We need a tracked robot chassis with a metal body, for customers who carry instruments, tools and spares over building sites, farm tracks and rough yards. Wheeled carts get stuck there, and people hurt their backs. Plan on 200 a year. It carries 150 kg on a flat deck, at least 300 x 750 mm clear, with fixings for whatever they bolt on. The deck shouldn't stand above 400 mm. The whole thing has to go through an 800 mm doorway, stay under 1.1 m long so it fits the site lifts, and weigh under 110 kg with its battery, because that's what our customers' van hoists lift.

Electric, 48 V, 1,200 W of drive in all, and an hour's work on a charge at an average draw of 1,200 W. At least 1.4 m/s on the flat, so it keeps up with someone walking. Empty it should climb a 35 degree bank; fully loaded, a 15 degree van ramp a few metres long. It must get up a 150 mm kerb, keep 80 mm under the belly when it stands loaded, and not shake the load to bits on rubble. It turns on the spot. It lives outdoors in rain, mud and road salt, but nobody will wade it. People steer it by radio or from their own computer over CAN. Someone beside it must be able to stop it by hand, and losing the radio must stop it too. With the power off it must hold on those slopes, yet two people must be able to push a dead one away.

We've a general metal shop with sawing, machining, welding and sheet work, and the usual outside suppliers for castings, forgings, mouldings, rubber, springs, heat treatment, plating, powder coating and circuit boards.

# The design

**What the ground asks for**

I take 250 kg laden, which is 2,450 N, and 7% rolling loss. The van ramp then needs 2,450 x (sin 15° + 0.07 cos 15°) = 800 N of pull. The empty bank needs about 620 N, if I let the robot weigh 100 kg. Turning on the spot is worse. With 470 mm of track on the ground and a friction of 0.7, the scrub is 0.7 x 2,450 x 0.47 / 4 = 200 N m. Over tracks 520 mm apart that is 390 N each, before rolling loss.

**Where the hull goes**

A hull above the tracks gives a wide deck. But the tracks stand 338 mm high and the battery is 140 mm tall, so the deck would be near 480 mm, against a limit of 400. So the hull hangs between the tracks. It is 335 mm wide. Each side adds 3 mm of gap, 89.5 mm of axle inboard of the track's middle and 95 mm outboard, which makes 710 mm.

The hull is 304 stainless, because stones will chip any paint and salt follows. One 2 mm blank folds into the tub; nose, tail and deck are folded covers. There is about 1.1 m² of sheet, so each extra millimetre would add 9 kg. The thin deck rests on three 25 x 16 mm aluminium beams. With all 1,470 N on the middle of one beam, the stress is 1,470 x 325 / 4 / 1,067 = 112 MPa, which 6061-T6 carries, at a yield of 240. For blows of 5 g the load must be spread over all three beams: 5 x 490 x 325 / 8 / 1,067 = 93 MPa. The deck's eight M5 holes also take the payload, with longer screws.

**Motors that don't fit across**

Two motors in line with their sprockets would be simplest. Motor and brake are 125 + 41 mm long, so a pair takes 332 mm, and the hull is 331 mm wide inside before any gearhead. The motors therefore lie lengthwise, each on a right-angle gearhead with a hollow output.

A 600 W motor gives 1.91 N m at 3,000 rpm. Through 15:1 at 90% that is 26 N m at the sprocket, or 650 N from both tracks on a 160 mm pitch circle. I count on 191 rpm at the sprocket, a little under the 200 that the ratio gives, which is 1.6 m/s. A 20:1 gearhead would give 34 N m but only 1.2 m/s, so 15:1 stays. The ramp asks for 32 N m a side and a laden spot turn for an estimated 37 to 47, both above rated and below the 60 N m peak.

At peak, track pull and tension load the sprocket with about 1.5 kN. It hangs 47 mm outside the outer bearing, which therefore sees 3 kN; a 6204, rated 6.5 kN at rest, takes that. Held by the hull wall alone, the housing would put 1.5 kN x 92 mm into 2 mm sheet. So a ring on the housing's nose is screwed to the inner side frame, close to the outer bearing. The ring finds its place on the nose before it is screwed down, so the welded hull needn't be exact there.

**Wheels that give way**

Rigid axles would save many pieces, but a stone under one wheel could then lift half the robot, 1.2 kN, straight into the load. I use three trailing arms a side, 163 mm long, with coil-over dampers. Each wheel can rise 43 mm from its empty stance.

The front arms also take the track's pull where it turns up to the idler, so their springs are stiffer: 190 N/mm against 100. At full bump a front spring is 21.7 mm short and pushes 4.1 kN, which is 1.4 kN at the wheels. Its 9 mm wire then sees about 810 MPa, so the suspension springs are shot-peened.

The side frames are pairs of 4 mm plates, clamped on three 28 mm bars that are welded through the hull. With 1.4 kN at the front station, the bar's 19.9 mm step sees 1,400 x 45 / 774 = 81 MPa, or 190 if the outer wheel takes it all. With the notch and fatigue on top, that is too close to the 205 at which 304 yields: the step must be made thicker or the bar stronger, and the welds checked for fatigue.

Wheels run in pairs, one disc on each side of the frames, and guide the track by its lugs. That makes 32 discs a robot and 6,400 a year, enough for moulding in glass-filled nylon. The tools are plain two-plate ones, so the walls have draft, and the bearing seats are bored afterwards. The 400 sprockets don't justify a tool; they are machined from cast nylon.

**A track that goes slack**

When all the arms rise, the track slackens by an estimated 38 mm. A fixed idler would let it jump, so a spring of 18 N/mm pushes the idler forward through up to 22 mm. A hard pull in reverse overcomes the spring and sets the idler on its rear stop. I estimate 21 mm of slack then, against the 27 mm that the drive horns need to leave the sprocket. The margin is thin and needs a test.

**Power, stopping and wiring**

The pack is 48 V, 30 Ah: 1,440 Wh. It sits behind the nose, opposite the motors. I allow 5 g for blows, so two straps hold 8.5 x 9.81 x 5 = 420 N.

Each motor has a spring-applied 2.5 N m brake. Through 15:1 and an 80 mm radius, the two hold 940 N; the laden ramp pulls with 635. A latching button cuts the current to the contactor's coil and both brakes without software, so the drives lose power and the brakes close. Loss of radio does the same through the board. A lever latches each brake open for pushing.

On the tail the button would sit low between the tracks, and someone beside the robot would reach over a running one. So it stands behind the deck on an arch folded from 3 mm stainless, its top at 604 mm, 267 above the tracks. A 150 N pull up there puts about 150 x 363 / 376 = 145 MPa, of 205 at yield, into the two legs, just above the four screws that they share with the tail. The button's lead runs down one leg to a socket in the tail; unplugged, it stops the robot too.

Pack leads are 6 mm², motor phases 4 mm². The long runs hang in a tie under the rear cross bar. A fan in the tail draws air through filters in the nose and walls. Foam under the deck and at the floor's two ends, and a lip seal on each drive shaft, are there to keep out rain and spray.

**Putting it together and taking it apart**

Bars are welded in first, then come drives, electrics and the deck's beams. Each inner side frame is built up on the bench and slid onto the bars, followed by spacers and outer frame. The track goes on with its sprocket in it, and the outer wheels close the side. Nose and tail follow, then the button's arch, whose legs stand in front of the tail's two upper screws, and last the deck.

To change a track, a driver through the outer frame draws the idler back 8 mm; eight outer wheels and the sprocket come off. A gearhead is held by four hexagon screws in the gap between hull and side frame, where only a flat spanner reaches, so changing one is slow work.

**Check against the brief**

- Payload 150 kg: to be tested, after the bars are strengthened; the beams carry it by the sums above, if it sits near the middle. How far off it may sit has yet to be worked out. Clear deck: met, 302 mm between the screw heads and 840 mm long, for 300 x 750.
- Deck height: met, 338 mm of 400 over the screw heads.
- Width: met, 710 mm of 800. Length: met, 990 mm of 1,100 with the idler fully forward.
- Mass: 92 kg specified. My sum of the pieces is nearer 100, both under 110, but that isn't shown until it is weighed with the new tread, brake release and stronger bars.
- Speed: met, 1.6 m/s against 1.4.
- An hour at 1,200 W: met with a new pack, 1,440 / 1,200 = 1.2 h; what cold and age leave of it must be asked of its maker. At full rated output the losses come on top, and it won't last the hour.
- 35 degrees empty: met on torque, 620 N of 1,500 at peak, but not on grip: at the friction of 0.7 used above, the tracks hold 0.7 x 981 x cos 35° = 563 N. They need a tread that tests show to climb such a bank, which takes a grip of at least 620 / (981 x cos 35°) = 0.77; it will scrub harder in turns. Motor heat is to be tested too: rated output gives only 650 N, and mass and rolling loss are estimates.
- 15 degrees laden: met on torque, 800 N of the same 1,500, for a short ramp only; grip and motor heat to be tested. The continuous limit is about 11 degrees.
- Spot turns laden: within peak torque, for seconds at a time. A tread that grips at 0.77 raises the upper estimate to 47 x 0.77 / 0.7 = 52 N m of the 60, and more grip takes more; torque and motor heat to be tested with the tread that is chosen.
- 150 mm kerb: the track's front run leans at 35 to 45 degrees up to about 177 mm laden, so the edge meets a slope. To be tested.
- Belly: met, 90 mm standing laden against 80; about 55 with all arms at full bump.
- Ride on rubble: to be tested, with the fatigue life of the suspension springs.
- Weather: rain and spray to be tested. The vented hull isn't watertight. Mud and road salt: not shown; the zinc-plated axles, painted springs and aluminium spacers on stainless need coatings proved in salt spray, and the tracks a run in mud.
- Radio, CAN, stopping by hand and on loss of radio: provided, to be tested. The button stands in the middle of its arch, 355 mm in from either side and well above the tracks.
- Holding: met at the brakes, 940 N against 635; grip on the 35 degree bank to be tested with that tread.
- Pushing a dead robot: not met with a load on, else to be tested. The brake levers are under the deck, so the payload and eight screws have to come off first, and a lever left latched takes that brake away on the next slope. Both brakes need a release outside the hull that is held well clear of the turning tracks and shuts them when let go. The pull and travel that the levers ask for, and the cables' way to them, have yet to be worked out.

The model that follows doesn't have the tread, the brake release and the stronger bars yet. The robot can't be released until all three are put right.

design.py (build123d, millimetres) builds the pieces and their assembly, and ends with product, the parts list, where each made piece names the folder of its shop programs. Its other words: bodies: what moves as one, the first standing still; joins: how the copies of a body hold; joints: a tree, each at 0 in the pose drawn; stops: copies that meet at the end of a range; loops: pins that close a linkage; couples: gears, screws, belts and cables; rolls: how it runs on the floor; springs: their two ends; cables: drawn only; order: each copy with the way it comes from, and how far; show: about six seconds of the product at work; along: threaded on before the wire is fixed; bends: pressed aside as the other moves; carries: the load of its use; yearly: how many are made in a year; spec: the ratings, loads, sizes and flows of such a product; drives: what moves each axis; tools: tool points with their payload. Part 1 of 3:

FILE: design.py
"""ST600 tracked robot chassis. x runs across, y to the rear, z up; the vented nose faces -y."""

import functools
import itertools
import math
from collections import defaultdict

from build123d import *


SIDES = {"right": 1, "left": -1}  # as seen from the nose
LEAD_IN = 0.5  # chamfer on shaft ends and bores
EDGE_BREAK = 0.3  # on sleeves, whose thin faces are clamped, and on the cut edges of hull and side frames
CORNER_R = 2  # free corners of sheet

# ---- Hull. Profiles are the outer faces, as (y, z).
HULL_HALF = 167.5
TUB_T = 2
COVER_T = 2
BELLY_Z = 99
FLOOR_Z = BELLY_Z + TUB_T
WALL_TOP = 331
WALL_IN = HULL_HALF - TUB_T
DECK_Z = 335
DECK_MID, DECK_LENGTH = 5, 840
DECK_HALF, DECK_LIP = 170, 11
NOSE = [(-415, 332), (-441, 247), (-347, 98)]
TAIL = [(431, 98), (466, 135), (466, 270), (425, 332)]
COVER_GAP = 0.3
COVER_SCREW_X = 156
COVER_HOLE = 6.5  # M5, with room for the bends of tub and cover
# Each facet: the ends of the wall's tab behind it, and its screws, measured along the facet.
NOSE_TABS = [((7, 76), [16]), ((11, 164), [23, 153])]
TAIL_TABS = [((15, 41), [28]), ((14, 121), [30, 106]), ((12, 60), [36])]
TAB_WIDTH, TAB_RELIEF, TAB_RELIEF_DEPTH = 21, 3, 5.5
VENT_AT = 108  # down the lower facet
VENT_FORKS = [(30, 11, 3), (45, 9, 2.6), (58, 7.5, 2.2), (69.5, 6.5, 2)]  # fork's x, length of its arms, slot width
VENT_STEMS = [11, 9, 7.5, 6.5]
VENT_ANGLE = 120
VENT_FILTER = (180, 36, 5)
# Each end of the floor is bent up behind its cover and carries a foam seal. The corners and the tabs' reliefs are filled with sealant.
LIP_LENGTH, LIP_HALF, LIP_GAP = 12, 163, 2
FLOOR_SEAL = (2 * LIP_HALF, 9, 3)
INTAKE = (45, 235)  # middle of the air intake in each wall
DECK_SCREW_Y = [DECK_MID + 252 * (k - 1.5) for k in range(4)]
BEAM_Y = [DECK_MID + 320 * k for k in (-1, 0, 1)]
SIDE_SCREW_Z, LIP_NOTCH_D = 320, 12
RAIL, RAIL_T, RAIL_LENGTH = 25, 3, 790
BEAM_W, BEAM_H = 25, 16
BEAM_HALF = WALL_IN - RAIL_T
BEAM_TOP = WALL_TOP - RAIL_T
# The deck is screwed down on stop washers, which squeeze its foam by a third. It sheds rain; the vented hull isn't watertight.
GASKET_W, GASKET_T = 20, 3
END_GASKET = (2 * WALL_IN, (DECK_LENGTH - RAIL_LENGTH) / 2, 2)  # under each end of the deck, on the cover's edge
STOP_WASHER = (5.3, 15, DECK_Z - COVER_T - WALL_TOP)
BEAM_PAD = (270, 20, DECK_Z - COVER_T - BEAM_TOP)
BEAM_TAP = 17
CLEAR = {3: 3.4, 4: 4.5, 5: 5.5, 6: 6.6, 8: 9, 12: 12.3}  # holes for screws and axles
CLINCH = {4: (5.4, 7.9), 5: (6.4, 8.7)}  # clinch nuts: hole, body
STANDOFF_D = {3: 4.2, 5: 7.1}
PITCH = {3: 0.5, 4: 0.7, 5: 0.8, 6: 1, 8: 1.25, 10: 1.5, 12: 1.75, 16: 2}

# ---- Track, bought by its width, pitch and number of links. Sizes across it are measured from its middle.
TRACK_X, TRACK_W = 260, 148
BAND_T, CORD_DEPTH, LINKS = 9, 4, 34
TREAD_H, TREAD_TOP, TREAD_ROOT, TREAD_FLAT, TREAD_END = 15, 6, 15, 52, 72
BLOCK_HALF, BLOCK_TOP, BLOCK_ROOT = 15, 20, 28
LUG_H, LUG_TOP, LUG_ROOT = 16, 8, 26
LUG_SECTION = [(15, LUG_H), (22, 8), (32, 8)]  # drive horn, and the web to the guide lugs
GUIDE_H, GUIDE_TOP, GUIDE_ROOT, GUIDE_CORNER = 15, 28, 40, 3  # a row of guide lugs runs just inside each row of wheels
GUIDE_INNER, GUIDE_OUTER = (28, 33), (47, 45)  # their flanks, at root and top
FIRST_LINK_ANGLE = 146  # on the idler
BEDDING = 0.3  # how far the rollers press into the taut top run

# ---- Running gear. Stations are (y, z).
IDLER_R, ROAD_R, ROLLER_R = 63, 54, 33
IDLER = (-387, 246)
APPROACH = (-335, 151)
ROLLER_Z = 281
ROLLERS = [(y, ROLLER_Z) for y in (-212, 114, 372)]
ROAD = [(-196 + 235 * k, ROAD_R + BAND_T + TREAD_H) for k in range(3)]
SPROCKET = (394, 190)
TEETH, PITCH_D = 8, 160
SPROCKET_R = PITCH_D / 2 - CORD_DEPTH
WHEEL_IN, WHEEL_W, RIM_T = 48, 26, 4.5
WEB_Z, WEB_T, RIB_T = 16, 3, 2
RIM_STEP_W, RIM_STEP_H = 5, 1  # the ring between rim and web
HUB_D, HUB_W, HUB_BORE = 35, 25, 25.7
HUB_LIP_D, HUB_LIP_Z = 17.8, (12, 14)  # a lip in the hub keeps the bearing spacer in line for the axle
WHEEL_HOLES = 6
DRAFT = 1  # degrees, for the mould
WHEEL_BEARING = (12, 28, 8, 17.1)  # 6001-2RS: bore, outside, width, inner ring
WHEEL_SEAT_D = WHEEL_BEARING[1] - 0.1
BEARING_GAP, RIB_PLAY = 8, 0.2  # the hub's rib is shorter than the spacer, so the nut doesn't load the balls
AXLE_D = 12
JOURNAL_D = AXLE_D - 0.04  # a slip fit after plating
AXLE_BODY_D, IDLER_BODY_D = 20, 28
AXLE_SPIGOT_D, AXLE_FLAT = 16, 6.3  # a flatted spigot lies in a D-hole of each plate, so the axle stands still while its nuts are run on
AXLE_WASHER_AT = WHEEL_IN + 2 * WHEEL_BEARING[2] + BEARING_GAP
AXLE_WASHER = (13, 20, 2)
AXLE_SHORT, AXLE_LONG, AXLE_THREAD_FROM = 89.5, 95, AXLE_WASHER_AT + 1
RING_D, RING_FLANGE_D, RING_FLANGE_T = 17, 24, 2

# ---- Side frames
PLATE_T = 4
FRAME_IN = 41
FRAME_OUT = FRAME_IN + PLATE_T
FRAME_LOW, FRAME_EDGE, FRAME_NOSE_R, FRAME_FILLET = 226, 18, 17, 6
FRAME_TOP = 289  # nearly 10 under the guide lugs; at its least tension the top run sags 2
FRAME_BOSS_R = 14  # round the rollers' axles: the drive horns pass over it when the track is slid on
SPROCKET_GAP_R = 80
CROSS_Z, CROSS_D, CROSS_STEP_D = 272, 28, 19.9
FRAME_SPACER_D = 28
# Bars and pins carry the plates on spigots, which end short of the outer face so that the screws clamp the plates.
SPIGOT_D, SPIGOT_TAP, SPIGOT_SHORT = 13.9, 18, 0.8
FRAME_WASHER = (10.5, 25, 4)  # DIN 7349, thick enough to bridge the spigot's hole
CUT_PLAY, WELD_PLAY = 0.3, 2  # of a cut hole on a turned piece, and on a piece that the welded tub places

# ---- Tensioner. A spring pushes the idler forward; its 22 of travel take up the 38 that the track slackens with all arms at full bump.
# The track's tension is 390 N as drawn, 340 N under the payload and 160 N at the end of the travel.
# A harder pull on the top run (reversing, braking) sets the idler on its rear stop. The laden robot then has 21 of slack at peak torque,
# and the horns need 27 to leave the sprocket.
TENSION_TRAVEL, TENSION_RETRACT = (-22, 2), 8  # working travel; how far the screw draws the idler back to change the track
TENSION_Y, TENSION_T, TENSION_H, TENSION_TAB, TAB_PLAY = -311, 10, 34, 16, 0.8
TENSION_SCREW, TENSION_SLEEVE_D, TENSION_FLANGE_D, TENSION_FLANGE_T = 110, 16, 20, 2  # M12
IDLER_SPRING_D, IDLER_SPRING_WIRE, IDLER_SPRING_COILS, IDLER_SPRING_FREE = 48, 5, 4.5, 91  # 18 N/mm, 680 N as drawn
SPRING_PILOT_D, SPRING_PILOT_H, SPRING_SEAT_T, GUIDE_BUSH_D, GUIDE_BUSH_T = 37, 4, 4, 20, 3
IDLER_FLAT, IDLER_FLAT_W = 11, 50  # under the spring's seat
SHOE_D, SHOE_FLATS, SHOE_FLANGE_D, SHOE_FLANGE_T, SHOE_PLAY = 24, 18, 36, 4, 0.25
KEY_WINDOW_AT, KEY_WINDOW = (-188, IDLER[1]), (44, 14)  # a ball-end driver passes through it to the tension screw, 25 degrees off its axis

# ---- Suspension
ARM_LENGTH, ARM_ANGLE = 163, 32.5  # the arms trail; as drawn they carry the empty robot
ARM_DROOP, ARM_SWING = -3, 22  # from there to the droop stop and to the bump stop
ARM_IN, ARM_T = 31, 6
ARM_OUT = ARM_IN + ARM_T
ARM_HUB_R, ARM_TIP_R = 20, 16
ARM_SLOT, ARM_SLOT_W = (76, 128), 14
PIVOT_D, PIVOT_PLAY = 20, 0.1
BUSH_D, BUSH_PRESS, BUSH_LENGTH, BUSH_FLANGE_D, BUSH_FLANGE_T = 24, 0.06, 8, 30, 3.5
DAMPER_ARM, DAMPER_LENGTH = 50, 125
EYE_D, EYE_W, EYE_BORE, EYE_BEVEL = 24, 14, 15, (2, 5)  # bevelled, so that the spring collar passes over it
EYE_PIN_D, EYE_SPIGOT_D, EYE_PIN_TAP = EYE_BORE - 0.06, 9.9, 12  # 230 MPa in the front upper pin at full bump
EYE_SPACER_D, EYE_PLAY = 18, 0.15
BARREL_D, BARREL_FROM, BARREL_END, ROD_D = 26, 11, 80, 10
COLLAR_AT, COLLAR_T, COLLAR_PITCH, SEAT_D, SET_SCREW = 12, 8, 1.5, 45, 8
SEAT_PILOT_D, SEAT_PILOT_H = 32, 3  # on the collar and on the rod's seat
TOMMY_D, TOMMY_DEPTH, TOMMY_HOLES = 5, 5, 6  # for a pin spanner DIN 1810 B 45-50
# The front arms carry more of the payload and of the track's pull: 190 N/mm there, 100 N/mm behind.
# With 150 kg on the deck all arms stand at 5 degrees and the deck is level; at twice that weight of robot and load they reach 16.
SPRING_BORE, SPRING_LENGTH, FRONT_FREE, SPRING_FREE = 33, 89, 92, 93
FRONT_WIRE, FRONT_COILS, SPRING_WIRE, SPRING_COILS = 9, 4.75, 7.5, 4.75  # shot-peened, for 810 and 730 MPa at full bump
GLAND_T, PISTON_D, PISTON_T, BUFFER_D = 14, 20, 10, 20

# ---- Drive, with places along the shaft as x on the right side; inside the hull and the track
GEAR_RATIO = 15
SHAFT_BEARING = (20, 47, 14, 28.6)  # 6204-2RS
SEAL = (28, 40, 7)  # DIN 3760 lip seal
SEAL_LEAD_IN = (1.5, 3.5)  # depth and length of the cone that opens its lip, to DIN 3760
SHAFT_D, GEAR_BORE, SHAFT_THREAD_D, SLIP = 20, 18, 16, 0.03
SHAFT_SEAT_D, HOUSING_SEAT_D = SHAFT_BEARING[0] + 0.01, SHAFT_BEARING[1] - 0.02  # k6 and N7
BRACKET_T, BRACKET_R, BRACKET_FOOT, BRACKET_FOOT_HALF = 5, 50, 50, 28
BRACKET_PLAY = 1.5  # in all its holes: the housing places it
BRACKET_STUDS = [(WALL_IN - 36, SPROCKET[0] + dy) for dy in (-15, 15)]
GEAR_FACE = WALL_IN - BRACKET_T
GEAR_SIZE, GEAR_NECK, GEAR_PILOT_D, GEAR_RECESS, GEAR_PCD = 90, 80, 60, 3, 80
MOTOR_X = GEAR_FACE - GEAR_SIZE / 2
HOUSING_FROM, HOUSING_TO = GEAR_FACE - GEAR_RECESS + 0.6, 232
HOUSING_FLANGE_D, HOUSING_FLANGE_T, HOUSING_D = 100, 8, 58
HOUSING_RING_D, HOUSING_RING_T, HOUSING_RING_PCD = 94, 6, 76  # fits on the housing's nose, and is screwed to the inner frame
BEARING_X = (HOUSING_FROM, 206)
SPROCKET_W, SPROCKET_PCD, SPROCKET_SCREWS = 36, 60, 6
SPROCKET_SLEEVE_D = 12  # the screws clamp steel sleeves, and these drive the nylon
SPROCKET_HOLE_D = SPROCKET_SLEEVE_D + 0.1
GROOVE_R, GROOVE_AT, GROOVE_ANGLE = 8, 64, 24
DRIVE_HUB_D, DRIVE_HUB_FLANGE_D, DRIVE_HUB_FLANGE_T = 36, 75, 8
DRIVE_HUB_FROM = TRACK_X - SPROCKET_W / 2 - DRIVE_HUB_FLANGE_T
DRIVE_HUB_TO = TRACK_X + SPROCKET_W / 2 + 2
SHAFT_FROM, SHAFT_TO = 96, 305
BEARING_NUT = (32, 6, 1)  # KM4: outside, width, pitch
KEY_W, KEY_LENGTH, KEY_DEPTH, HUB_KEYWAY = 6, 40, 3.5, 2.8  # DIN 6885 A
KEYSEAT_W = KEY_W - 0.03  # P9
KEYS = ((122, GEAR_BORE), (256, SHAFT_D))  # place, and diameter of the seat
MOTOR_SIZE, MOTOR_LENGTH, MOTOR_FLANGE_T, MOTOR_PILOT_D, MOTOR_PCD = 80, 125, 10, 70, 90  # 80 frame
MOTOR_SHAFT_D, MOTOR_TAIL_D, MOTOR_TAIL_FLAT = 14, 12, 5
BRAKE_D, BRAKE_LENGTH, BRAKE_PCD = 84, 41, 72
BRAKE_COUNTERBORE = 4
BRAKE_LEVER_ANGLE, BRAKE_LEVER_REACH, BRAKE_LEVER_AT = 210, 85, 26

# ---- Electrics
BATTERY, BATTERY_Y = (250, 190, 140), -166
BATTERY_Z = FLOOR_Z + COVER_T
HANDLE_LENGTH, HANDLE_H, HANDLE_W, HANDLE_T = 130, 38, 22, 8
TRAY_HALF, TRAY_LIP = 158, 25
STRAP_W, STRAP_T, STRAP_Y, STRAP_STUD_X = 30, 3, (BATTERY_Y - 50, BATTERY_Y + 50), 142
STRAP_PAD, PAD_SQUEEZE = (230, 26, 8), 2.5
PLATE_SIZE, PLATE_Y, PLATE_Z = (316, 172, 3), 52, BELLY_Z + 12
PLATE_TOP = PLATE_Z + PLATE_SIZE[2]
PLATE_SCREWS = [(x, PLATE_Y + dy) for x in (-MOTOR_X, MOTOR_X) for dy in (-78, 78)]
UNIT_FOOT = 4
DRIVER, DRIVER_BASE = (84, 112, 42), (84, 140, UNIT_FOOT)
DRIVER_HOLES = [(x, y) for x in (-32, 32) for y in (-63, 63)]
BOARD, BOARD_AT, BOARD_LIFT = (110, 84, 1.6), (0, 62), 7
BOARD_HOLES = [(x, y) for x in (-50, 50) for y in (-37, 37)]
BOARD_Z = PLATE_TOP + BOARD_LIFT
# Sockets: place and series. Those with unlike pins differ in series or in their number of poles, so no lead fits where it would do harm.
BOARD_SOCKETS = {"stop": ((-34, 33), "XH"), "contactor": ((-19, 33), "XH"), "supply": ((0, 33), "VH"), "can": ((17, 33), "XH"),
                 "receiver": ((33, 33), "PH"), "left driver": ((-42, 14), "XH"), "right driver": ((42, 14), "XH"),
                 "left brake": ((-44, -14), "Micro-Fit"), "right brake": ((44, -14), "Micro-Fit"), "fan": ((4, 5), "PH")}
SOCKET_PITCH = {"PH": 2, "XH": 2.5, "Micro-Fit": 3, "VH": 3.96}
FUSE_AT, FUSE_HOLES = (-28, -10), [(-32, 0), (32, 0)]
POST_AT, POST_HOLES = (42, -10), [(-18, 0), (18, 0)]
RECEIVER, RECEIVER_AT = (48, 26, 14), (0, 122)
CONTACTOR_AT, CONTACTOR_HOLES = (0, 275), [(-38, 0), (38, 0)]
BRANCH_AT, BRANCH_HOLES = (0, 335), [(-32, 0), (32, 0)]
CLIP_W, CLIP_DROP, TIE_W, TIE_T = 108, 26, 8, 1.4
# Tail fittings: facet, distance along it, x, hole. They face up and back from the top facet, and stay 19 or more inside the tracks' ends.
TAIL_FITTINGS = {"Isolator": (2, 53, 15, 22), "Stop socket": (2, 30, -120, 16), "Charge socket": (2, 36, 70, 16),
                 "CAN socket": (2, 36, 110, 16), "Aerial": (2, 30, -60, 16)}
FITTING_D = {**{name: d for name, (*_, d) in TAIL_FITTINGS.items()}, "Stop button": 22}
# The stop button stands on an arch behind the deck, well above the tracks. The four screws of the tail's upright facet hold its feet.
ARCH_T, ARCH_FOOT, ARCH_TOP, ARCH_FLANGE, ARCH_CORNER = 3, 152, 580, 16, 5
ARCH_WINDOW, ARCH_BAR = 290, (525, 565)  # width between the legs; the bar's lower and upper edge
ARCH_SHELF, ARCH_BUTTON_Y = (60, 427), 447  # the shelf's width, and the y of its front edge
ARCH_TIE_W, ARCH_TIE_Z = 4.8, (380, 470)
PANEL_KEYWAY = (3.2, 13)  # IEC 60947-5-1 22 mm cut-out: width, and reach from the middle
FAN_AT, FAN_SIZE, FAN_T, FAN_BORE, FAN_HUB_D, FAN_HOLE_PITCH = 67.5, 120, 25, 114, 44, 105  # along the tail's upright facet
FAN_SLOT, FAN_SLOT_PITCH, FAN_SLOTS = 5, 8, 13  # 6200 mm2 in the tail, and as much in each wall
FILTER_T, FILTER_MAT_T = 8, 5


# ---------------------------------------------------------------- geometry


def polar(at, distance, angle):
    return at[0] + distance * math.cos(math.radians(angle)), at[1] + distance * math.sin(math.radians(angle))


def heading(a, b):
    return math.degrees(math.atan2(b[1] - a[1], b[0] - a[0]))


def shifted(at, points):
    return [(at[0] + x, at[1] + y) for x, y in points]


def bolt_circle(pcd, count, first=0):
    return [polar((0, 0), pcd / 2, first + 360 * k / count) for k in range(count)]


def tangents(circles):
    """For circles (x, y, r) listed anticlockwise: the outward normal of the tangent that leaves each."""
    return [heading(a, b) - math.degrees(math.acos((a[2] - b[2]) / math.dist(a[:2], b[:2])))
            for a, b in zip(circles, circles[1:] + circles[:1])]


def wrap(circles, grow=0):
    """The face inside a band drawn tight round the circles."""
    circles, normals, edges = [(x, y, r + grow) for x, y, r in circles], tangents(circles), []
    for k, (here, after) in enumerate(zip(circles, circles[1:] + circles[:1])):
        sweep = (normals[k] - normals[k - 1]) % 360
        edges.append(Edge.make_three_point_arc(*(polar(here, here[2], normals[k - 1] + sweep * f) for f in (0, 0.5, 1))))
        edges.append(Edge.make_line(polar(here, here[2], normals[k]), polar(after, after[2], normals[k])))
    return Face(Wire(edges))


def inset(line, depth):
    """An open line of points moved to its left."""
    ways = [heading(a, b) for a, b in zip(line, line[1:])]
    turns = [0, *((b - a + 180) % 360 - 180 for a, b in zip(ways, ways[1:])), 0]
    return [polar(p, depth / math.cos(math.radians(turn / 2)), way + turn / 2 + 90)
            for p, way, turn in zip(line, ways[:1] + ways, turns)]


def bent_section(line, t):
    """Section of a sheet that lies to the left of the line, bent with an inside radius of t."""
    other = inset(line, t)
    with BuildSketch() as section:
        Polygon(*line, *reversed(other), align=None)
        for k in range(1, len(line) - 1):
            left = (heading(line[k], line[k + 1]) - heading(line[k - 1], line[k])) % 360 < 180
            for corner, radius in ((line[k], 2 * t if left else t), (other[k], t if left else 2 * t)):
                fillet(section.vertices().sort_by_distance((*corner, 0))[0], radius)
    return section.sketch


def bent_strip(plane, line, t, half):
    """A strip bent to that line, with its four corners rounded."""
    with BuildPart() as strip:
        extrude(plane * bent_section(line, t), half, both=True)
        through = strip.edges().filter_by(lambda edge: abs(edge.length - t) < 0.01)
        corners = [plane.from_local_coords((*end, z)) for end in (line[0], line[-1]) for z in (-half, half)]
        fillet([through.sort_by_distance(corner)[0] for corner in corners], CORNER_R)
    return strip.part


def deburred(sheet, t, covered=lambda edge: False):
    """Breaks the cut edges on both faces of a sheet. Round holes are left, as screws, pins and fittings cover them."""
    with BuildPart() as piece:
        add(sheet)
        normals = defaultdict(list)
        for face in piece.faces():
            for edge in face.edges():
                normals[edge].append(face.normal_at(edge @ 0.5))
        square = [edge for edge, sides in normals.items() if abs(sides[0].dot(sides[-1])) < 0.01]
        chamfer([edge for edge in square if abs(edge.length - t) > 0.001 and not edge.is_closed and not covered(edge)], EDGE_BREAK)
    return piece.part


def facet(profile, k, depth=0):
    """Plane of a cover's facet: x across the robot, y along the facet, z outward."""
    way = heading(profile[k], profile[k + 1])
    return Plane((0, *polar(profile[k], depth, way + 90)), x_dir=(-1, 0, 0), z_dir=(0, *polar((0, 0), 1, way - 90)))


def contour(rows):
    """Corners (d, z) of steps or bores (d, from, to). A step may add a lead-in (depth, length), where it rises from a thinner one."""
    points, sizes = [], [math.inf, *(row[0] for row in rows), math.inf]
    for (d, start, end, *lead), before, after in zip(rows, sizes, sizes[2:]):
        depth, length = lead[0] if lead else (0, 0)
        points += [(d - 2 * depth, start), (d, start + length)] if lead and before < d else [(d, start)]
        points += [(d, end - length), (d - 2 * depth, end)] if lead and after < d else [(d, end)]
    return points


def turned(steps, bores=(), lead_in=LEAD_IN):
    """Half section (r, z) of a round piece from its outside steps and bores; the ends are chamfered."""
    def side(rows, way):
        points = [(d / 2, z) for d, z in contour(rows)]
        (r0, z0), (r1, z1) = points[0], points[-1]
        return [(r0 + way, z0), (r0, z0 + abs(way)), *points[1:-1], (r1, z1 - abs(way)), (r1 + way, z1)]
    inside = side(bores, lead_in) if bores else [(0, steps[0][1]), (0, steps[-1][2])]
    return side(steps, -lead_in) + inside[::-1]


def spun(section):
    with BuildPart() as piece:
        with BuildSketch(Plane.XZ):
            Polygon(*section, align=None)
        revolve(axis=Axis.Z)
    return piece.part


def plate(outline, t):
    with BuildPart() as piece:
        extrude(outline, t, dir=(0, 0, 1))
    return piece.part


UP = (Align.CENTER, Align.CENTER, Align.MIN)
DOWN = (Align.CENTER, Align.CENTER, Align.MAX)
COVERS = ((NOSE, NOSE_TABS), (TAIL, TAIL_TABS))

PIVOTS = [polar(wheel, ARM_LENGTH, 90 + ARM_ANGLE) for wheel in ROAD]
LOWER_EYES = [polar(pivot, DAMPER_ARM, ARM_ANGLE - 90) for pivot in PIVOTS]
UPPER_EYES = [polar(eye, DAMPER_LENGTH, ARM_ANGLE) for eye in LOWER_EYES]
CROSS_BARS = [(y, CROSS_Z) for y, _ in PIVOTS]
GEAR_SCREWS = bolt_circle(GEAR_PCD, 4, 45)
SPROCKET_HOLES = bolt_circle(SPROCKET_PCD, SPROCKET_SCREWS, 30)
HOUSING_RING_HOLES = bolt_circle(HOUSING_RING_PCD, 4, 45)
DAMPER_REBOUND, DAMPER_STROKE = (abs(DAMPER_LENGTH - math.dist(UPPER_EYES[0], polar(PIVOTS[0], DAMPER_ARM, ARM_ANGLE + swing - 90)))
                                 for swing in (ARM_DROOP, ARM_SWING))
BELT = [(*IDLER, IDLER_R), (*APPROACH, ROLLER_R), (*ROAD[0], ROAD_R), (*ROAD[-1], ROAD_R),
        (*SPROCKET, SPROCKET_R), (*ROLLERS[-1], ROLLER_R - BEDDING), (*ROLLERS[0], ROLLER_R - BEDDING)]


def track_links():
    """Each link's point on the band's inner face and its outward normal, evenly spaced along the cord."""
    normals, runs = tangents(BELT), []
    for k, (here, after) in enumerate(zip(BELT, BELT[1:] + BELT[:1])):
        sweep = (normals[k] - normals[k - 1]) % 360
        straight = math.dist(polar(here, here[2], normals[k]), polar(after, after[2], normals[k]))
        runs += [(math.radians(sweep) * (here[2] + CORD_DEPTH), here, normals[k - 1], sweep), (straight, here, normals[k], 0)]
    pitch = sum(run[0] for run in runs) / LINKS
    links, along = [], math.radians((FIRST_LINK_ANGLE - normals[-1]) % 360) * (IDLER_R + CORD_DEPTH) % pitch
    for length, wheel, normal, sweep in runs:
        while along < length:
            angle = normal + sweep * along / length
            links.append((polar(polar(wheel, wheel[2], angle), 0 if sweep else along, angle + 90), angle))
            along += pitch
        along -= length
    return links


SPROCKET_PHASE = next(angle for at, angle in track_links() if math.dist(at, SPROCKET) < SPROCKET_R + 0.01)


# ---------------------------------------------------------------- hull


def floor_lip(low, high):
    """The lip behind the cover's facet that rises from low to high: its corner on the belly, its direction, its bend, and where that begins."""
    way, outward = heading(low, high), math.copysign(1, low[0])
    angle = 90 - abs(way - 90)
    corner = (low[0] + outward * (BELLY_Z - low[1]) / math.tan(math.radians(angle))
              - outward * (COVER_T + LIP_GAP) / math.sin(math.radians(angle)), BELLY_Z)
    return corner, way, angle, corner[0] - outward * 2 * TUB_T * math.tan(math.radians(angle / 2))


FLOOR_LIPS = [floor_lip(NOSE[-1], NOSE[-2]), floor_lip(TAIL[0], TAIL[1])]
FLOOR_Y = [bend_from for *_, bend_from in FLOOR_LIPS]
FAN_SCREWS = [(x * FAN_HOLE_PITCH / 2, y * FAN_HOLE_PITCH / 2) for x in (-1, 1) for y in (-1, 1)]


def fan_grille():
    with BuildSketch() as grille:
        for x in (FAN_SLOT_PITCH * (k - FAN_SLOTS // 2) for k in range(FAN_SLOTS)):
            with Locations((x, 0)):
                SlotOverall(round(math.sqrt(FAN_BORE**2 - 4 * x**2)), FAN_SLOT, rotation=90)
        with Locations(*FAN_SCREWS):
            Circle(CLEAR[4] / 2)
    return grille.sketch


def wall_outline():
    """One side wall above the floor's bend, as (y, z), notched where its tabs are bent."""
    nose, tail = (inset(profile, COVER_T + COVER_GAP) for profile, _ in COVERS)
    foot, grille = BELLY_Z + 2 * TUB_T, fan_grille()
    with BuildSketch() as wall:
        Polygon((nose[0][0] + 1, WALL_TOP), *nose[1:-1], polar(nose[-1], 10, heading(nose[-1], nose[-2])), (FLOOR_Y[0], foot),
                (FLOOR_Y[1], foot), polar(tail[0], 12, heading(tail[0], tail[1])), *tail[1:-1], (tail[-1][0] - 2, WALL_TOP), align=None)
        for profile, tabs in COVERS:
            for k, ((start, end), _) in enumerate(tabs):
                with Locations(Location(profile[k], heading(profile[k], profile[k + 1]))), Locations((start - TAB_RELIEF, 0)):
                    Rectangle(end - start + 2 * TAB_RELIEF, COVER_T + TAB_RELIEF_DEPTH, align=Align.MIN, mode=Mode.SUBTRACT)
        with Locations(*CROSS_BARS):
            Circle((CROSS_D + CUT_PLAY) / 2, mode=Mode.SUBTRACT)
        with Locations(*((y, SIDE_SCREW_Z) for y in BEAM_Y)):
            Circle(CLEAR[6] / 2, mode=Mode.SUBTRACT)
        with Locations(SPROCKET):
            Circle((GEAR_PILOT_D + CUT_PLAY) / 2, mode=Mode.SUBTRACT)
            with Locations(*GEAR_SCREWS):
                Circle(CLEAR[8] / 2, mode=Mode.SUBTRACT)
        with Locations(INTAKE):
            add(grille, mode=Mode.SUBTRACT)
    return wall.sketch


def cover_screws(profile, tabs):
    return [facet(profile, k) * Pos(side * COVER_SCREW_X, along) for k, (_, screws) in enumerate(tabs)
            for along in screws for side in SIDES.values()]


BATTERY_STUDS = [(side * STRAP_STUD_X, y) for y in STRAP_Y for side in SIDES.values()]
DRIVE_STUDS = [(side * x, y) for side in SIDES.values() for x, y in BRACKET_STUDS]
UNIT_STUDS = shifted(CONTACTOR_AT, CONTACTOR_HOLES) + shifted(BRANCH_AT, BRANCH_HOLES)
FLOOR_STUDS = BATTERY_STUDS + DRIVE_STUDS + UNIT_STUDS
FLOOR_HOLES = [(at, 6) for at in FLOOR_STUDS] + [(at, STANDOFF_D[5]) for at in PLATE_SCREWS]


def make_tub():
    foot = BELLY_Z + 2 * TUB_T
    with BuildPart() as tub:
        trough = bent_section([(-HULL_HALF, foot + 1), (-HULL_HALF, BELLY_Z), (HULL_HALF, BELLY_Z), (HULL_HALF, foot + 1)], TUB_T)
        extrude(Plane.XZ.offset(-FLOOR_Y[0]) * trough, FLOOR_Y[1] - FLOOR_Y[0], dir=(0, 1, 0))
        split(bisect_by=Plane.XY.offset(foot), keep=Keep.BOTTOM)
        split(bisect_by=Plane.YZ)
        extrude(Plane.YZ.offset(WALL_IN) * wall_outline(), TUB_T, dir=(1, 0, 0))
        tab = bent_section([(HULL_HALF - TAB_WIDTH, 0), (HULL_HALF, 0), (HULL_HALF, TAB_RELIEF_DEPTH)], TUB_T)
        for profile, tabs in COVERS:
            for k, ((start, end), _) in enumerate(tabs):
                behind = facet(profile, k, COVER_T)
                across = Plane(behind.from_local_coords((0, start)), x_dir=(1, 0, 0), z_dir=-behind.y_dir)
                extrude(across * tab, end - start, dir=behind.y_dir)
        mirror(about=Plane.YZ)
        (front, front_way, *_), (rear, rear_way, *_) = FLOOR_LIPS
        lipped = bent_section([polar(front, LIP_LENGTH, front_way), front, rear, polar(rear, LIP_LENGTH, rear_way)], TUB_T)
        extrude(Plane.YZ * lipped, LIP_HALF, both=True)
        with Locations(*(screw for cover in COVERS for screw in cover_screws(*cover))):
            Cylinder(CLINCH[5][0] / 2, COVER_T + TUB_T + 1, align=DOWN, mode=Mode.SUBTRACT)
        for at, d in FLOOR_HOLES:
            with Locations((*at, BELLY_Z)):
                Cylinder(d / 2, TUB_T, align=UP, mode=Mode.SUBTRACT)
    # The floor's four corners lie under sealant.
    return deburred(tub.part, TUB_T, lambda edge: edge.bounding_box().min.Z < foot + 0.01 and abs(edge.center().X) > LIP_HALF + 0.01)


def vents():
    """Two rows of forks that grow smaller outward, about the middle of the pair."""
    with BuildSketch() as forks:
        for (x, arm, width), stem in zip(VENT_FORKS, VENT_STEMS):
            for angle, length in ((0, stem), (VENT_ANGLE, arm), (-VENT_ANGLE, arm)):
                with Locations(Location((x, 0), angle)):
                    Rectangle(length, width, align=(Align.MIN, Align.CENTER))
        mirror(about=Plane.YZ)
    return forks.sketch


def end_cover(profile, tabs):
    with BuildPart() as cover:
        add(bent_strip(Plane.YZ, profile, COVER_T, HULL_HALF))
        with Locations(*cover_screws(profile, tabs)):
            Cylinder(COVER_HOLE / 2, COVER_T, align=DOWN, mode=Mode.SUBTRACT)
    return cover.part


def nose_sheet():
    with BuildPart() as nose:
        add(end_cover(NOSE, NOSE_TABS))
        extrude(facet(NOSE, 1) * Pos(0, VENT_AT) * vents(), COVER_T, both=True, mode=Mode.SUBTRACT)
    return nose.part


def make_nose():
    return deburred(nose_sheet(), COVER_T)


def tail_place(fitting):
    k, along, x, _ = TAIL_FITTINGS[fitting]
    return facet(TAIL, k) * Pos(-x, along)


FAN_PLACE = facet(TAIL, 1) * Pos(0, FAN_AT)


def tail_sheet():
    with BuildPart() as tail:
        add(end_cover(TAIL, TAIL_TABS))
        for fitting, (*_, d) in TAIL_FITTINGS.items():
            with Locations(tail_place(fitting)):
                Cylinder((d + CUT_PLAY) / 2, COVER_T, align=DOWN, mode=Mode.SUBTRACT)
        with Locations(tail_place("Isolator")):
            Box(*PANEL_KEYWAY[::-1], COVER_T, align=(Align.MIN, Align.CENTER, Align.MAX), mode=Mode.SUBTRACT)
        extrude(FAN_PLACE * fan_grille(), COVER_T, both=True, mode=Mode.SUBTRACT)
    return tail.part


def make_tail():
    return deburred(tail_sheet(), COVER_T)


ARCH_SCREWS = cover_screws(TAIL, TAIL_TABS)[2:6]  # on the upright facet


def arch_sheet():
    """One blank: two legs flanged to the rear, the bar between them, and the button's shelf bent forward."""
    face = TAIL[1][0]
    rear = face + ARCH_FLANGE
    with BuildPart() as arch:
        legs = bent_section([(-HULL_HALF, rear), (-HULL_HALF, face), (HULL_HALF, face), (HULL_HALF, rear)], ARCH_T)
        extrude(Plane.XY.offset(ARCH_FOOT) * legs, ARCH_BAR[1] - ARCH_FOOT, dir=(0, 0, 1))
        with Locations((0, face, ARCH_FOOT)):
            Box(ARCH_WINDOW, 3 * ARCH_T, ARCH_BAR[0] - ARCH_FOOT, align=UP, mode=Mode.SUBTRACT)
        shelf = bent_section([(face + ARCH_T, ARCH_BAR[0] + 10), (face + ARCH_T, ARCH_TOP), (ARCH_SHELF[1], ARCH_TOP)], ARCH_T)
        extrude(Plane.YZ * shelf, ARCH_SHELF[0] / 2, both=True)
        fillet(arch.edges().filter_by(lambda edge: abs(edge.length - ARCH_T) < 0.01), ARCH_CORNER)
        with Locations(*ARCH_SCREWS):
            Cylinder(COVER_HOLE / 2, ARCH_T, align=UP, mode=Mode.SUBTRACT)
        with Locations((0, ARCH_BUTTON_Y, ARCH_TOP)):
            Cylinder((FITTING_D["Stop button"] + CUT_PLAY) / 2, ARCH_T, align=DOWN, mode=Mode.SUBTRACT)
    return arch.part


def make_stop_arch():
    return deburred(arch_sheet(), ARCH_T)


def make_arch_tie():
    """Drawn round a leg of the arch and the button's lead."""
    leg_w = HULL_HALF - ARCH_WINDOW / 2
    with BuildPart() as tie:
        with BuildSketch():
            Rectangle(leg_w + 2 * TIE_T, ARCH_FLANGE + 2 * TIE_T)
            Rectangle(leg_w, ARCH_FLANGE, mode=Mode.SUBTRACT)
        extrude(amount=ARCH_TIE_W / 2, both=True)
    return tie.part


DECK_SECTION = [(DECK_HALF, DECK_Z - DECK_LIP), (DECK_HALF, DECK_Z), (-DECK_HALF, DECK_Z), (-DECK_HALF, DECK_Z - DECK_LIP)]
DECK_SCREWS = [(side * COVER_SCREW_X, y) for side in SIDES.values() for y in DECK_SCREW_Y]


def deck_sheet():
    with BuildPart() as deck:
        add(bent_strip(Plane.XZ.offset(-DECK_MID), DECK_SECTION, COVER_T, DECK_LENGTH / 2))
        with Locations(*((*at, DECK_Z) for at in DECK_SCREWS)):
            Hole(COVER_HOLE / 2, COVER_T)
        with BuildSketch(Plane.YZ), Locations(*((y, SIDE_SCREW_Z) for y in BEAM_Y)):
            Circle(LIP_NOTCH_D / 2)
        extrude(amount=DECK_HALF, both=True, mode=Mode.SUBTRACT)
    return deck.part


def make_deck():
    return deburred(deck_sheet(), COVER_T)


def make_deck_rail():
    """Stock angle along z: the leg on x lies on the wall, the leg on y under the deck."""
    with BuildPart() as rail:
        with BuildSketch():
            Polygon((0, 0), (RAIL, 0), (RAIL, RAIL_T), (RAIL_T, RAIL_T), (RAIL_T, RAIL), (0, RAIL), align=None)
        extrude(amount=RAIL_LENGTH / 2, both=True)
        with Locations(Plane.XZ), Locations(*((WALL_TOP - SIDE_SCREW_Z, y - DECK_MID) for y in BEAM_Y)):
            Hole(CLEAR[6] / 2, RAIL_T)
        with Locations(Plane.YZ), Locations(*((WALL_IN - COVER_SCREW_X, y - DECK_MID) for y in DECK_SCREW_Y)):
            Hole(CLINCH[5][0] / 2, RAIL_T)
    return rail.part


def tapped_ends(solid, half, d, depth):
    """Taps both ends of a piece that lies along z; the drill runs three pitches deeper."""
    core, deep = d - PITCH[d], depth + 3 * PITCH[d]
    section = [(0, 0), (d / 2, 0), (d / 2, depth), (core / 2, depth), (core / 2, deep), (0, deep + 0.3 * core)]
    with BuildPart() as piece:
        add(solid)
        for way in (1, -1):
            with BuildSketch(Plane.XZ):
                Polygon(*((r, way * (half - z)) for r, z in section), align=None)
            revolve(axis=Axis.Z, mode=Mode.SUBTRACT)
    return piece.part


def make_deck_beam():
    with BuildPart() as beam:
        Box(BEAM_W, BEAM_H, 2 * BEAM_HALF)
    return tapped_ends(beam.part, BEAM_HALF, 6, BEAM_TAP)


def make_deck_gasket():
    with BuildPart() as gasket:
        Box(GASKET_W, RAIL_LENGTH, GASKET_T, align=UP)
        with Locations(*((0, y - DECK_MID) for y in DECK_SCREW_Y)):
            Hole(STOP_WASHER[1] / 2)
    return gasket.part


def pad(size):
    with BuildPart() as strip:
        Box(*size, align=UP)
    return strip.part


def make_beam_pad():
    return pad(BEAM_PAD)


def make_end_gasket():
    return pad(END_GASKET)


def make_floor_seal():
    return pad(FLOOR_SEAL)


def make_vent_filter():
    return pad(VENT_FILTER)


def stepped(*rows):
    """Steps of a round piece that is alike at both ends, from the rows (d, to, and a lead-in if it has one) of one half."""
    ends = [(d, before[1], end, *lead) for before, (d, end, *lead) in zip(rows, rows[1:])]
    d, half, *lead = rows[0]
    return [(d, -end, -start, *lead) for d, start, end, *lead in ends[::-1]] + [(d, -half, half, *lead)] + ends


CHAMFER, LONG_CHAMFER = (LEAD_IN, LEAD_IN), (1, 2)  # lead-ins of steps: depth, length
# Bars and pins that are tapped at both ends: steps, thread, its depth
PINS = {"Cross bar": (stepped((CROSS_D, TRACK_X - FRAME_OUT), (CROSS_STEP_D, TRACK_X + FRAME_IN - SPIGOT_SHORT, LONG_CHAMFER),
                              (SPIGOT_D, TRACK_X + FRAME_OUT - SPIGOT_SHORT)), 10, SPIGOT_TAP),
        "Pivot pin": (stepped((PIVOT_D - PIVOT_PLAY, FRAME_IN), (SPIGOT_D, FRAME_OUT - SPIGOT_SHORT)), 10, SPIGOT_TAP),
        "Upper eye pin": (stepped((EYE_PIN_D, FRAME_IN, CHAMFER), (EYE_SPIGOT_D, FRAME_OUT - SPIGOT_SHORT)), 6, EYE_PIN_TAP),
        "Lower eye pin": (stepped((EYE_PIN_D, ARM_IN, CHAMFER), (EYE_SPIGOT_D, ARM_OUT - SPIGOT_SHORT)), 6, EYE_PIN_TAP)}


def pin(name):
    steps, thread, depth = PINS[name]
    return tapped_ends(spun(turned(steps)), steps[-1][2], thread, depth)


def make_cross_bar():
    return pin("Cross bar")


# ---------------------------------------------------------------- track and wheels


def track_link():
    """Tread bar, centre block, drive horn and guide lugs of one link: x outward from the band's inner face, z across."""
    top, sunk = BAND_T + TREAD_H, BAND_T / 2

    def rib(root, tip, root_width, tip_width, section):
        flare = (root_width - tip_width) / 2 * abs((sunk - root) / (tip - root))
        with BuildPart() as bar:
            with BuildSketch():
                Polygon((sunk, -root_width / 2 - flare), (tip, -tip_width / 2), (tip, tip_width / 2), (sunk, root_width / 2 + flare), align=None)
            extrude(amount=TRACK_W / 2, both=True)
            with BuildSketch(Plane.XZ):
                Polygon(*((x, -z) for z, x in section), *((x, z) for z, x in reversed(section)), align=None)
            extrude(amount=BLOCK_ROOT, both=True, mode=Mode.INTERSECT)
        return bar.part

    with BuildPart() as guide:
        with BuildSketch():
            Polygon((1, -GUIDE_ROOT / 2), (1, GUIDE_ROOT / 2), (-GUIDE_H, GUIDE_TOP / 2), (-GUIDE_H, -GUIDE_TOP / 2), align=None)
        extrude(amount=TRACK_W / 2)
        with BuildSketch(Plane.XZ):
            Polygon((1, GUIDE_INNER[0]), (1, GUIDE_OUTER[0]), (-GUIDE_H, GUIDE_OUTER[1]), (-GUIDE_H, GUIDE_INNER[1]), align=None)
        extrude(amount=GUIDE_ROOT, both=True, mode=Mode.INTERSECT)
        chamfer(guide.faces().sort_by(Axis.Z)[-1].edges().sort_by(Axis.Y)[::3], GUIDE_CORNER)
        mirror(about=Plane.XY)
    with BuildPart() as link:
        add(guide.part)
        add(rib(BAND_T, top, TREAD_ROOT, TREAD_TOP, [(TREAD_FLAT, top), (TREAD_END, BAND_T - 0.5), (TREAD_END, sunk)]))
        add(rib(BAND_T, top, BLOCK_ROOT, BLOCK_TOP, [(BLOCK_HALF, top), (BLOCK_HALF + 3, sunk)]))
        add(rib(0, -LUG_H, LUG_ROOT, LUG_TOP, [*((z, -h) for z, h in LUG_SECTION), (LUG_SECTION[-1][0], sunk)]))
    return link.part


@functools.cache
def make_track():
    """Its maker cures it round, on a drum, with aramid cord CORD_DEPTH under the inner face."""
    with BuildPart() as track:
        extrude(wrap(BELT, BAND_T) - wrap(BELT), TRACK_W / 2, both=True)
        with Locations(*(Location(at, angle) for at, angle in track_links())):
            add(track_link())
    return track.part


# Wheels: radius, and the pitch circle and size of the holes in the web
WHEELS = {"Idler": (IDLER_R, (82, 20)), "Road wheel": (ROAD_R, (70, 15)), "Roller": (ROLLER_R, None)}


def wheel(name, seat_d=WHEEL_SEAT_D):
    """Moulded disc, parted at the web's inner face: rim, web, hub with two bearing seats, ribs behind."""
    radius, holes = WHEELS[name]
    lean, front, seat, width = math.tan(math.radians(DRAFT)), WEB_Z + WEB_T, seat_d / 2, WHEEL_BEARING[2]
    rim, hub, bore, lip, ledge = radius - RIM_T, HUB_D / 2, HUB_BORE / 2, HUB_LIP_D / 2, front + RIM_STEP_H
    with BuildPart() as disc:
        with BuildSketch(Plane.XZ) as section:
            Polygon((seat + LEAD_IN, 0), (hub - lean * WEB_Z, 0), (hub, WEB_Z), (rim, WEB_Z), (rim + 0.6 * lean * WEB_Z, 0),
                    (radius - 0.6 * lean * WEB_Z, 0), (radius, WEB_Z), (radius - lean * (WHEEL_W - WEB_Z), WHEEL_W),
                    (rim - 0.2, WHEEL_W), (rim - 0.4, ledge), (rim - RIM_STEP_W, ledge), (rim - RIM_STEP_W - 0.5, front), (hub, front),
                    (hub - 0.2, HUB_W), (seat + LEAD_IN, HUB_W), (seat, HUB_W - LEAD_IN), (seat, width + BEARING_GAP),
                    (bore + lean * BEARING_GAP, width + BEARING_GAP), (bore, HUB_LIP_Z[1]), (lip, HUB_LIP_Z[1]), (lip, HUB_LIP_Z[0]), (bore, HUB_LIP_Z[0]),
                    (bore + lean * BEARING_GAP, width + RIB_PLAY), (seat, width + RIB_PLAY), (seat, LEAD_IN), align=None)
            fillet(section.vertices().sort_by_distance((radius, WHEEL_W, 0))[0], 1)
            fillet(section.vertices().sort_by_distance((hub, front, 0))[0], 1.2)
            chamfer([section.vertices().sort_by_distance((*at, 0))[0] for at in ((radius, 0), (rim, WEB_Z), (hub, WEB_Z), (rim - 0.4, ledge))], 0.6)
        revolve(axis=Axis.Z)
        with BuildPart(mode=Mode.PRIVATE) as rib:
            with BuildSketch(Plane.YZ.offset(hub - 1)):
                Polygon((-RIB_T / 2, WEB_Z + 1), (-RIB_T / 2 + lean * 10, WEB_Z - 9), (RIB_T / 2 - lean * 10, WEB_Z - 9), (RIB_T / 2, WEB_Z + 1), align=None)
            extrude(amount=rim - hub + 2)
        with PolarLocations(0, WHEEL_HOLES, 180 / WHEEL_HOLES):
            add(rib.part)
        if holes:
            with Locations((0, 0, WEB_Z)), PolarLocations(holes[0] / 2, WHEEL_HOLES):
                Cone(holes[1] / 2, holes[1] / 2 + lean * WEB_T, WEB_T, align=UP, mode=Mode.SUBTRACT)
    return disc.part


def make_idler():
    return wheel("Idler")


def make_road_wheel():
    return wheel("Road wheel")


def make_roller():
    return wheel("Roller")


def axle_steps(body_d, body_half, outer_end, plate_t=0):
    """Along z, from the end beside the hull to the outer end, with a spigot in each plate. Both ends are threaded M12."""
    spigot = [(AXLE_SPIGOT_D, body_half + plate_t - SPIGOT_SHORT, CHAMFER)] if plate_t else []
    *steps, (d, start, _) = stepped((body_d, body_half), *spigot, (JOURNAL_D, AXLE_SHORT))
    return [*steps, (d, start, outer_end)]


SHOE_FROM = FRAME_IN - SHOE_PLAY - SHOE_FLANGE_T
AXLES = {"Roller axle": axle_steps(AXLE_BODY_D, FRAME_IN, AXLE_LONG, PLATE_T), "Road axle": axle_steps(AXLE_BODY_D, ARM_IN, AXLE_SHORT, ARM_T),
         "Idler axle": axle_steps(IDLER_BODY_D, SHOE_FROM, AXLE_LONG)}
BESIDE = (Align.MIN, Align.CENTER, Align.CENTER)


def keyed_axle(name):
    with BuildPart() as axle:
        add(spun(turned(AXLES[name])))
        for d, start, end, _ in AXLES[name][1::2]:
            with Locations((AXLE_FLAT, 0, (start + end) / 2)):
                Box(d, d, end - start, align=BESIDE, mode=Mode.SUBTRACT)
    return axle.part


def axle_hole():
    """D-hole for an axle's spigot, with the flat on +x."""
    with BuildSketch() as hole:
        Circle((AXLE_SPIGOT_D + CUT_PLAY) / 2)
        with Locations((AXLE_FLAT + CUT_PLAY / 2, 0)):
            Rectangle(AXLE_SPIGOT_D, AXLE_SPIGOT_D, align=BESIDE[:2], mode=Mode.SUBTRACT)
    return hole.sketch


def make_roller_axle():
    return keyed_axle("Roller axle")


def make_road_axle():
    return keyed_axle("Road axle")


def make_idler_axle():
    with BuildPart() as axle:
        add(spun(turned(AXLES["Idler axle"])))
        with Locations((IDLER_FLAT, 0, 0)):
            Box(IDLER_BODY_D, IDLER_BODY_D, IDLER_FLAT_W, align=BESIDE, mode=Mode.SUBTRACT)
        with Locations(Plane.YZ):
            Hole(6)  # M12 for the tension screw
    return axle.part


# Plain sleeves: outside, bore, length
SLEEVES = {"Bearing spacer": (RING_D, CLEAR[12], BEARING_GAP), "Frame spacer": (FRAME_SPACER_D, CROSS_STEP_D + 0.2, 2 * FRAME_IN),
           "Sprocket sleeve": (SPROCKET_SLEEVE_D, CLEAR[6], SPROCKET_W),
           "Lower eye spacer": (EYE_SPACER_D, EYE_BORE + 0.2, ARM_IN - EYE_W / 2 - EYE_PLAY),
           "Upper eye spacer": (EYE_SPACER_D, EYE_BORE + 0.2, FRAME_IN - EYE_W / 2 - EYE_PLAY),
           "Shaft spacer": (26, SHAFT_D + 0.2, BEARING_X[1] - BEARING_X[0] - SHAFT_BEARING[2])}


def stacked(*rows):
    """Steps (d, from, to) from the rows (d, length), upward from z = 0."""
    ends = [0, *itertools.accumulate(length for _, length in rows)]
    return [(d, start, end) for (d, _), start, end in zip(rows, ends, ends[1:])]


GUIDE_BUSH_LENGTH = SPRING_PILOT_H + GUIDE_BUSH_T + TENSION_T
TENSION_SLEEVE = GUIDE_BUSH_LENGTH + TENSION_TRAVEL[1] - TENSION_TRAVEL[0]
# Flanged sleeves: steps, bore. The noses of rings and shoe bear on a bearing's inner ring alone.
FLANGED = {"Frame ring": (stacked((RING_FLANGE_D, RING_FLANGE_T), (RING_D, WHEEL_IN - FRAME_OUT - RING_FLANGE_T)), CLEAR[12]),
           "Arm ring": (stacked((RING_FLANGE_D, RING_FLANGE_T), (RING_D, WHEEL_IN - ARM_OUT - RING_FLANGE_T)), CLEAR[12]),
           "Idler shoe": (stacked((SHOE_FLANGE_D, SHOE_FLANGE_T), (SHOE_D, PLATE_T + 2 * SHOE_PLAY), (RING_D, WHEEL_IN - FRAME_OUT - SHOE_PLAY)), CLEAR[12]),
           "Tension sleeve": (stacked((TENSION_FLANGE_D, TENSION_FLANGE_T), (TENSION_SLEEVE_D, TENSION_SLEEVE)), CLEAR[12]),
           "Spring seat": (stacked((IDLER_SPRING_D, SPRING_SEAT_T), (SPRING_PILOT_D, SPRING_PILOT_H)), CLEAR[12]),
           "Guide bush": (stacked((SPRING_PILOT_D, SPRING_PILOT_H), (IDLER_SPRING_D, GUIDE_BUSH_T), (GUIDE_BUSH_D, TENSION_T)), TENSION_SLEEVE_D + 0.2)}


def flanged(name):
    steps, bore = FLANGED[name]
    return spun(turned(steps, [(bore, 0, steps[-1][2])], EDGE_BREAK))


def sleeve(name):
    outside, bore, length = SLEEVES[name]
    return spun(turned([(outside, 0, length)], [(bore, 0, length)], EDGE_BREAK))


def make_bearing_spacer():
    return sleeve("Bearing spacer")


def make_frame_ring():
    return flanged("Frame ring")


def make_arm_ring():
    return flanged("Arm ring")


def make_idler_shoe():
    """The axle's nut clamps it on the axle, not on the frame: its flats slide in the frame's slot, and its flange on the frame's inner face."""
    with BuildPart() as shoe:
        add(flanged("Idler shoe"))
        with Locations((0, 0, SHOE_FLANGE_T)), PolarLocations(SHOE_FLATS / 2, 2, 90):
            Box(SHOE_D, SHOE_D, SHOE_D, align=(Align.MIN, Align.CENTER, Align.MIN), mode=Mode.SUBTRACT)
    return shoe.part


def make_spring_seat():
    return flanged("Spring seat")


def make_guide_bush():
    return flanged("Guide bush")


def make_frame_spacer():
    return sleeve("Frame spacer")


def make_tension_sleeve():
    return flanged("Tension sleeve")


def make_sprocket_sleeve():
    return sleeve("Sprocket sleeve")


def make_lower_eye_spacer():
    return sleeve("Lower eye spacer")


def make_upper_eye_spacer():
    return sleeve("Upper eye spacer")


def make_shaft_spacer():
    return sleeve("Shaft spacer")

# ---------------------------------------------------------------- side frames and suspension


def side_frame(inner):
    """The inner plate rings the bearing housing; the outer one is cut away so that the sprocket passes."""
    low, high, rear = FRAME_LOW + FRAME_EDGE, FRAME_TOP - FRAME_EDGE, (*ROLLERS[-1], FRAME_BOSS_R)
    front, d_hole = (IDLER[0] + TENSION_TRAVEL[0], IDLER[1], FRAME_NOSE_R), axle_hole()
    with BuildPart() as frame:
        with BuildSketch():
            add(wrap([front, (IDLER[0], low, FRAME_EDGE), (rear[0], low, FRAME_EDGE), (rear[0] - 10, high, FRAME_EDGE), (TENSION_Y, high, FRAME_EDGE)]))
            add(wrap([front, (*APPROACH, FRAME_BOSS_R), (APPROACH[0] - 8, low + 5, FRAME_EDGE)]))
            for y, z in ROLLERS:
                add(wrap([(y, z, FRAME_BOSS_R), (y - 35, high - 5, FRAME_EDGE), (min(y + 35, rear[0]), low + 5, FRAME_EDGE - 1)]))
            for y, z in PIVOTS:
                add(wrap([(y, z, FRAME_EDGE + 1), (y + 14, low + 5, FRAME_EDGE), (y - 20, low + 5, FRAME_EDGE)]))
            if inner:
                add(wrap([(*SPROCKET, HOUSING_RING_D / 2), rear, (rear[0] - 50, low + 5, FRAME_EDGE)]))
            else:
                with Locations(SPROCKET):
                    Circle(SPROCKET_GAP_R, mode=Mode.SUBTRACT)
        extrude(amount=PLATE_T)
        corners = [(edge, edge.center()) for edge in frame.edges().filter_by(Axis.Z)]
        fillet([edge for edge, at in corners if abs(at.Y - FRAME_LOW) < 0.01 and APPROACH[0] < at.X < PIVOTS[-1][0] + 40], FRAME_FILLET)
        if not inner:
            fillet([edge for edge in frame.edges().filter_by(Axis.Z) if abs(math.dist(tuple(edge.center())[:2], SPROCKET) - SPROCKET_GAP_R) < 0.01], 3)
        with BuildSketch():
            holes = [(PIVOTS, SPIGOT_D + CUT_PLAY), (UPPER_EYES, EYE_SPIGOT_D + CUT_PLAY), (CROSS_BARS, (CROSS_STEP_D if inner else SPIGOT_D) + WELD_PLAY)]
            for places, d in holes + inner * [([SPROCKET], HOUSING_D + WELD_PLAY)]:
                with Locations(*places):
                    Circle(d / 2)
            with Locations(*(Location(at, 90) for at in (APPROACH, *ROLLERS))):
                add(d_hole)
            with Locations((IDLER[0] + (TENSION_TRAVEL[0] + TENSION_RETRACT) / 2, IDLER[1])):  # the slot's flanks are dressed smooth
                RectangleRounded(TENSION_RETRACT - TENSION_TRAVEL[0] + SHOE_D + 1, SHOE_FLATS + 2 * SHOE_PLAY, 4)
            with Locations((TENSION_Y - TAB_PLAY / 2, IDLER[1])):
                Rectangle(TENSION_T + TAB_PLAY, TENSION_TAB + 2 * CUT_PLAY)
            if not inner:
                with Locations(KEY_WINDOW_AT):
                    SlotOverall(*KEY_WINDOW)
        extrude(amount=PLATE_T, mode=Mode.SUBTRACT)
    return frame.part


def make_inner_frame():
    with BuildPart() as frame:
        add(side_frame(True))
        with Locations(*shifted(SPROCKET, HOUSING_RING_HOLES)):
            Hole(3)  # M6
    return deburred(frame.part, PLATE_T)


def make_outer_frame():
    return deburred(side_frame(False), PLATE_T)


def make_tension_plate():
    with BuildPart() as bar:
        with BuildSketch():
            Rectangle(2 * FRAME_IN - 0.4, TENSION_H)
            Rectangle(2 * FRAME_OUT - 0.6, TENSION_TAB)
            Circle(IDLER_SPRING_D / 2)
            Circle((GUIDE_BUSH_D + CUT_PLAY) / 2, mode=Mode.SUBTRACT)
        extrude(amount=TENSION_T)
    return bar.part


def arm_outline(bush_hole=BUSH_D):
    d_hole = axle_hole()
    with BuildSketch() as arm:
        add(wrap([(0, 0, ARM_HUB_R), (ARM_LENGTH, 0, ARM_TIP_R)]))
        for x, d in ((0, bush_hole), (DAMPER_ARM, EYE_SPIGOT_D + CUT_PLAY)):
            with Locations((x, 0)):
                Circle(d / 2, mode=Mode.SUBTRACT)
        with Locations((ARM_LENGTH, 0)):
            add(d_hole, mode=Mode.SUBTRACT)
        with Locations((sum(ARM_SLOT) / 2, 0)):
            SlotCenterToCenter(ARM_SLOT[1] - ARM_SLOT[0], ARM_SLOT_W, mode=Mode.SUBTRACT)
    return arm.sketch


def make_swing_arm():
    return plate(arm_outline(), ARM_T)


BUSH = ([(BUSH_D + BUSH_PRESS, -BUSH_LENGTH, 0), (BUSH_FLANGE_D, 0, BUSH_FLANGE_T)], [(PIVOT_D, -BUSH_LENGTH, BUSH_FLANGE_T)])


def make_pivot_bush():
    return spun(turned(*BUSH))


def make_pivot_pin():
    return pin("Pivot pin")


def make_upper_eye_pin():
    return pin("Upper eye pin")


def make_lower_eye_pin():
    return pin("Lower eye pin")


COLLAR_H = COLLAR_T + SEAT_PILOT_H
COLLAR = ([(SEAT_D, 0, COLLAR_T), (SEAT_PILOT_D, COLLAR_T, COLLAR_H)], [(BARREL_D, 0, COLLAR_H)])
SPRING_FROM = COLLAR_AT + COLLAR_T
SEAT_AT = SPRING_FROM + SPRING_LENGTH
BUFFER_TO = SEAT_AT - SEAT_PILOT_H
TOMMY_ANGLES = [360 * (k + 0.5) / TOMMY_HOLES for k in range(TOMMY_HOLES)]
IDLER_SPRING_FROM, IDLER_SPRING_TO = IDLER[0] + IDLER_FLAT + SPRING_SEAT_T, TENSION_Y - TENSION_T / 2 - GUIDE_BUSH_T
# Coil springs, with closed and ground ends: outside, wire, active coils, fitted length, free length
COILS = {"Front spring": (SPRING_BORE + 2 * FRONT_WIRE, FRONT_WIRE, FRONT_COILS, SPRING_LENGTH, FRONT_FREE),
         "Coil spring": (SPRING_BORE + 2 * SPRING_WIRE, SPRING_WIRE, SPRING_COILS, SPRING_LENGTH, SPRING_FREE),
         "Idler spring": (IDLER_SPRING_D, IDLER_SPRING_WIRE, IDLER_SPRING_COILS, IDLER_SPRING_TO - IDLER_SPRING_FROM, IDLER_SPRING_FREE)}


def make_spring_collar():
    """A ring, M26 x 1.5, that sets the ride height once; a pin spanner turns it, and a nylon-tipped set screw locks it."""
    r = SEAT_D / 2
    with BuildPart() as collar:
        add(spun(turned(*COLLAR)))
        with Locations(Plane.YZ.offset(r)), Locations((0, COLLAR_T / 2)):
            Hole(2, r)  # M4
        for angle in TOMMY_ANGLES:
            with Locations(Plane((*polar((0, 0), r, angle), COLLAR_T / 2), z_dir=(*polar((0, 0), 1, angle), 0))):
                Hole(TOMMY_D / 2, TOMMY_DEPTH)
    return collar.part
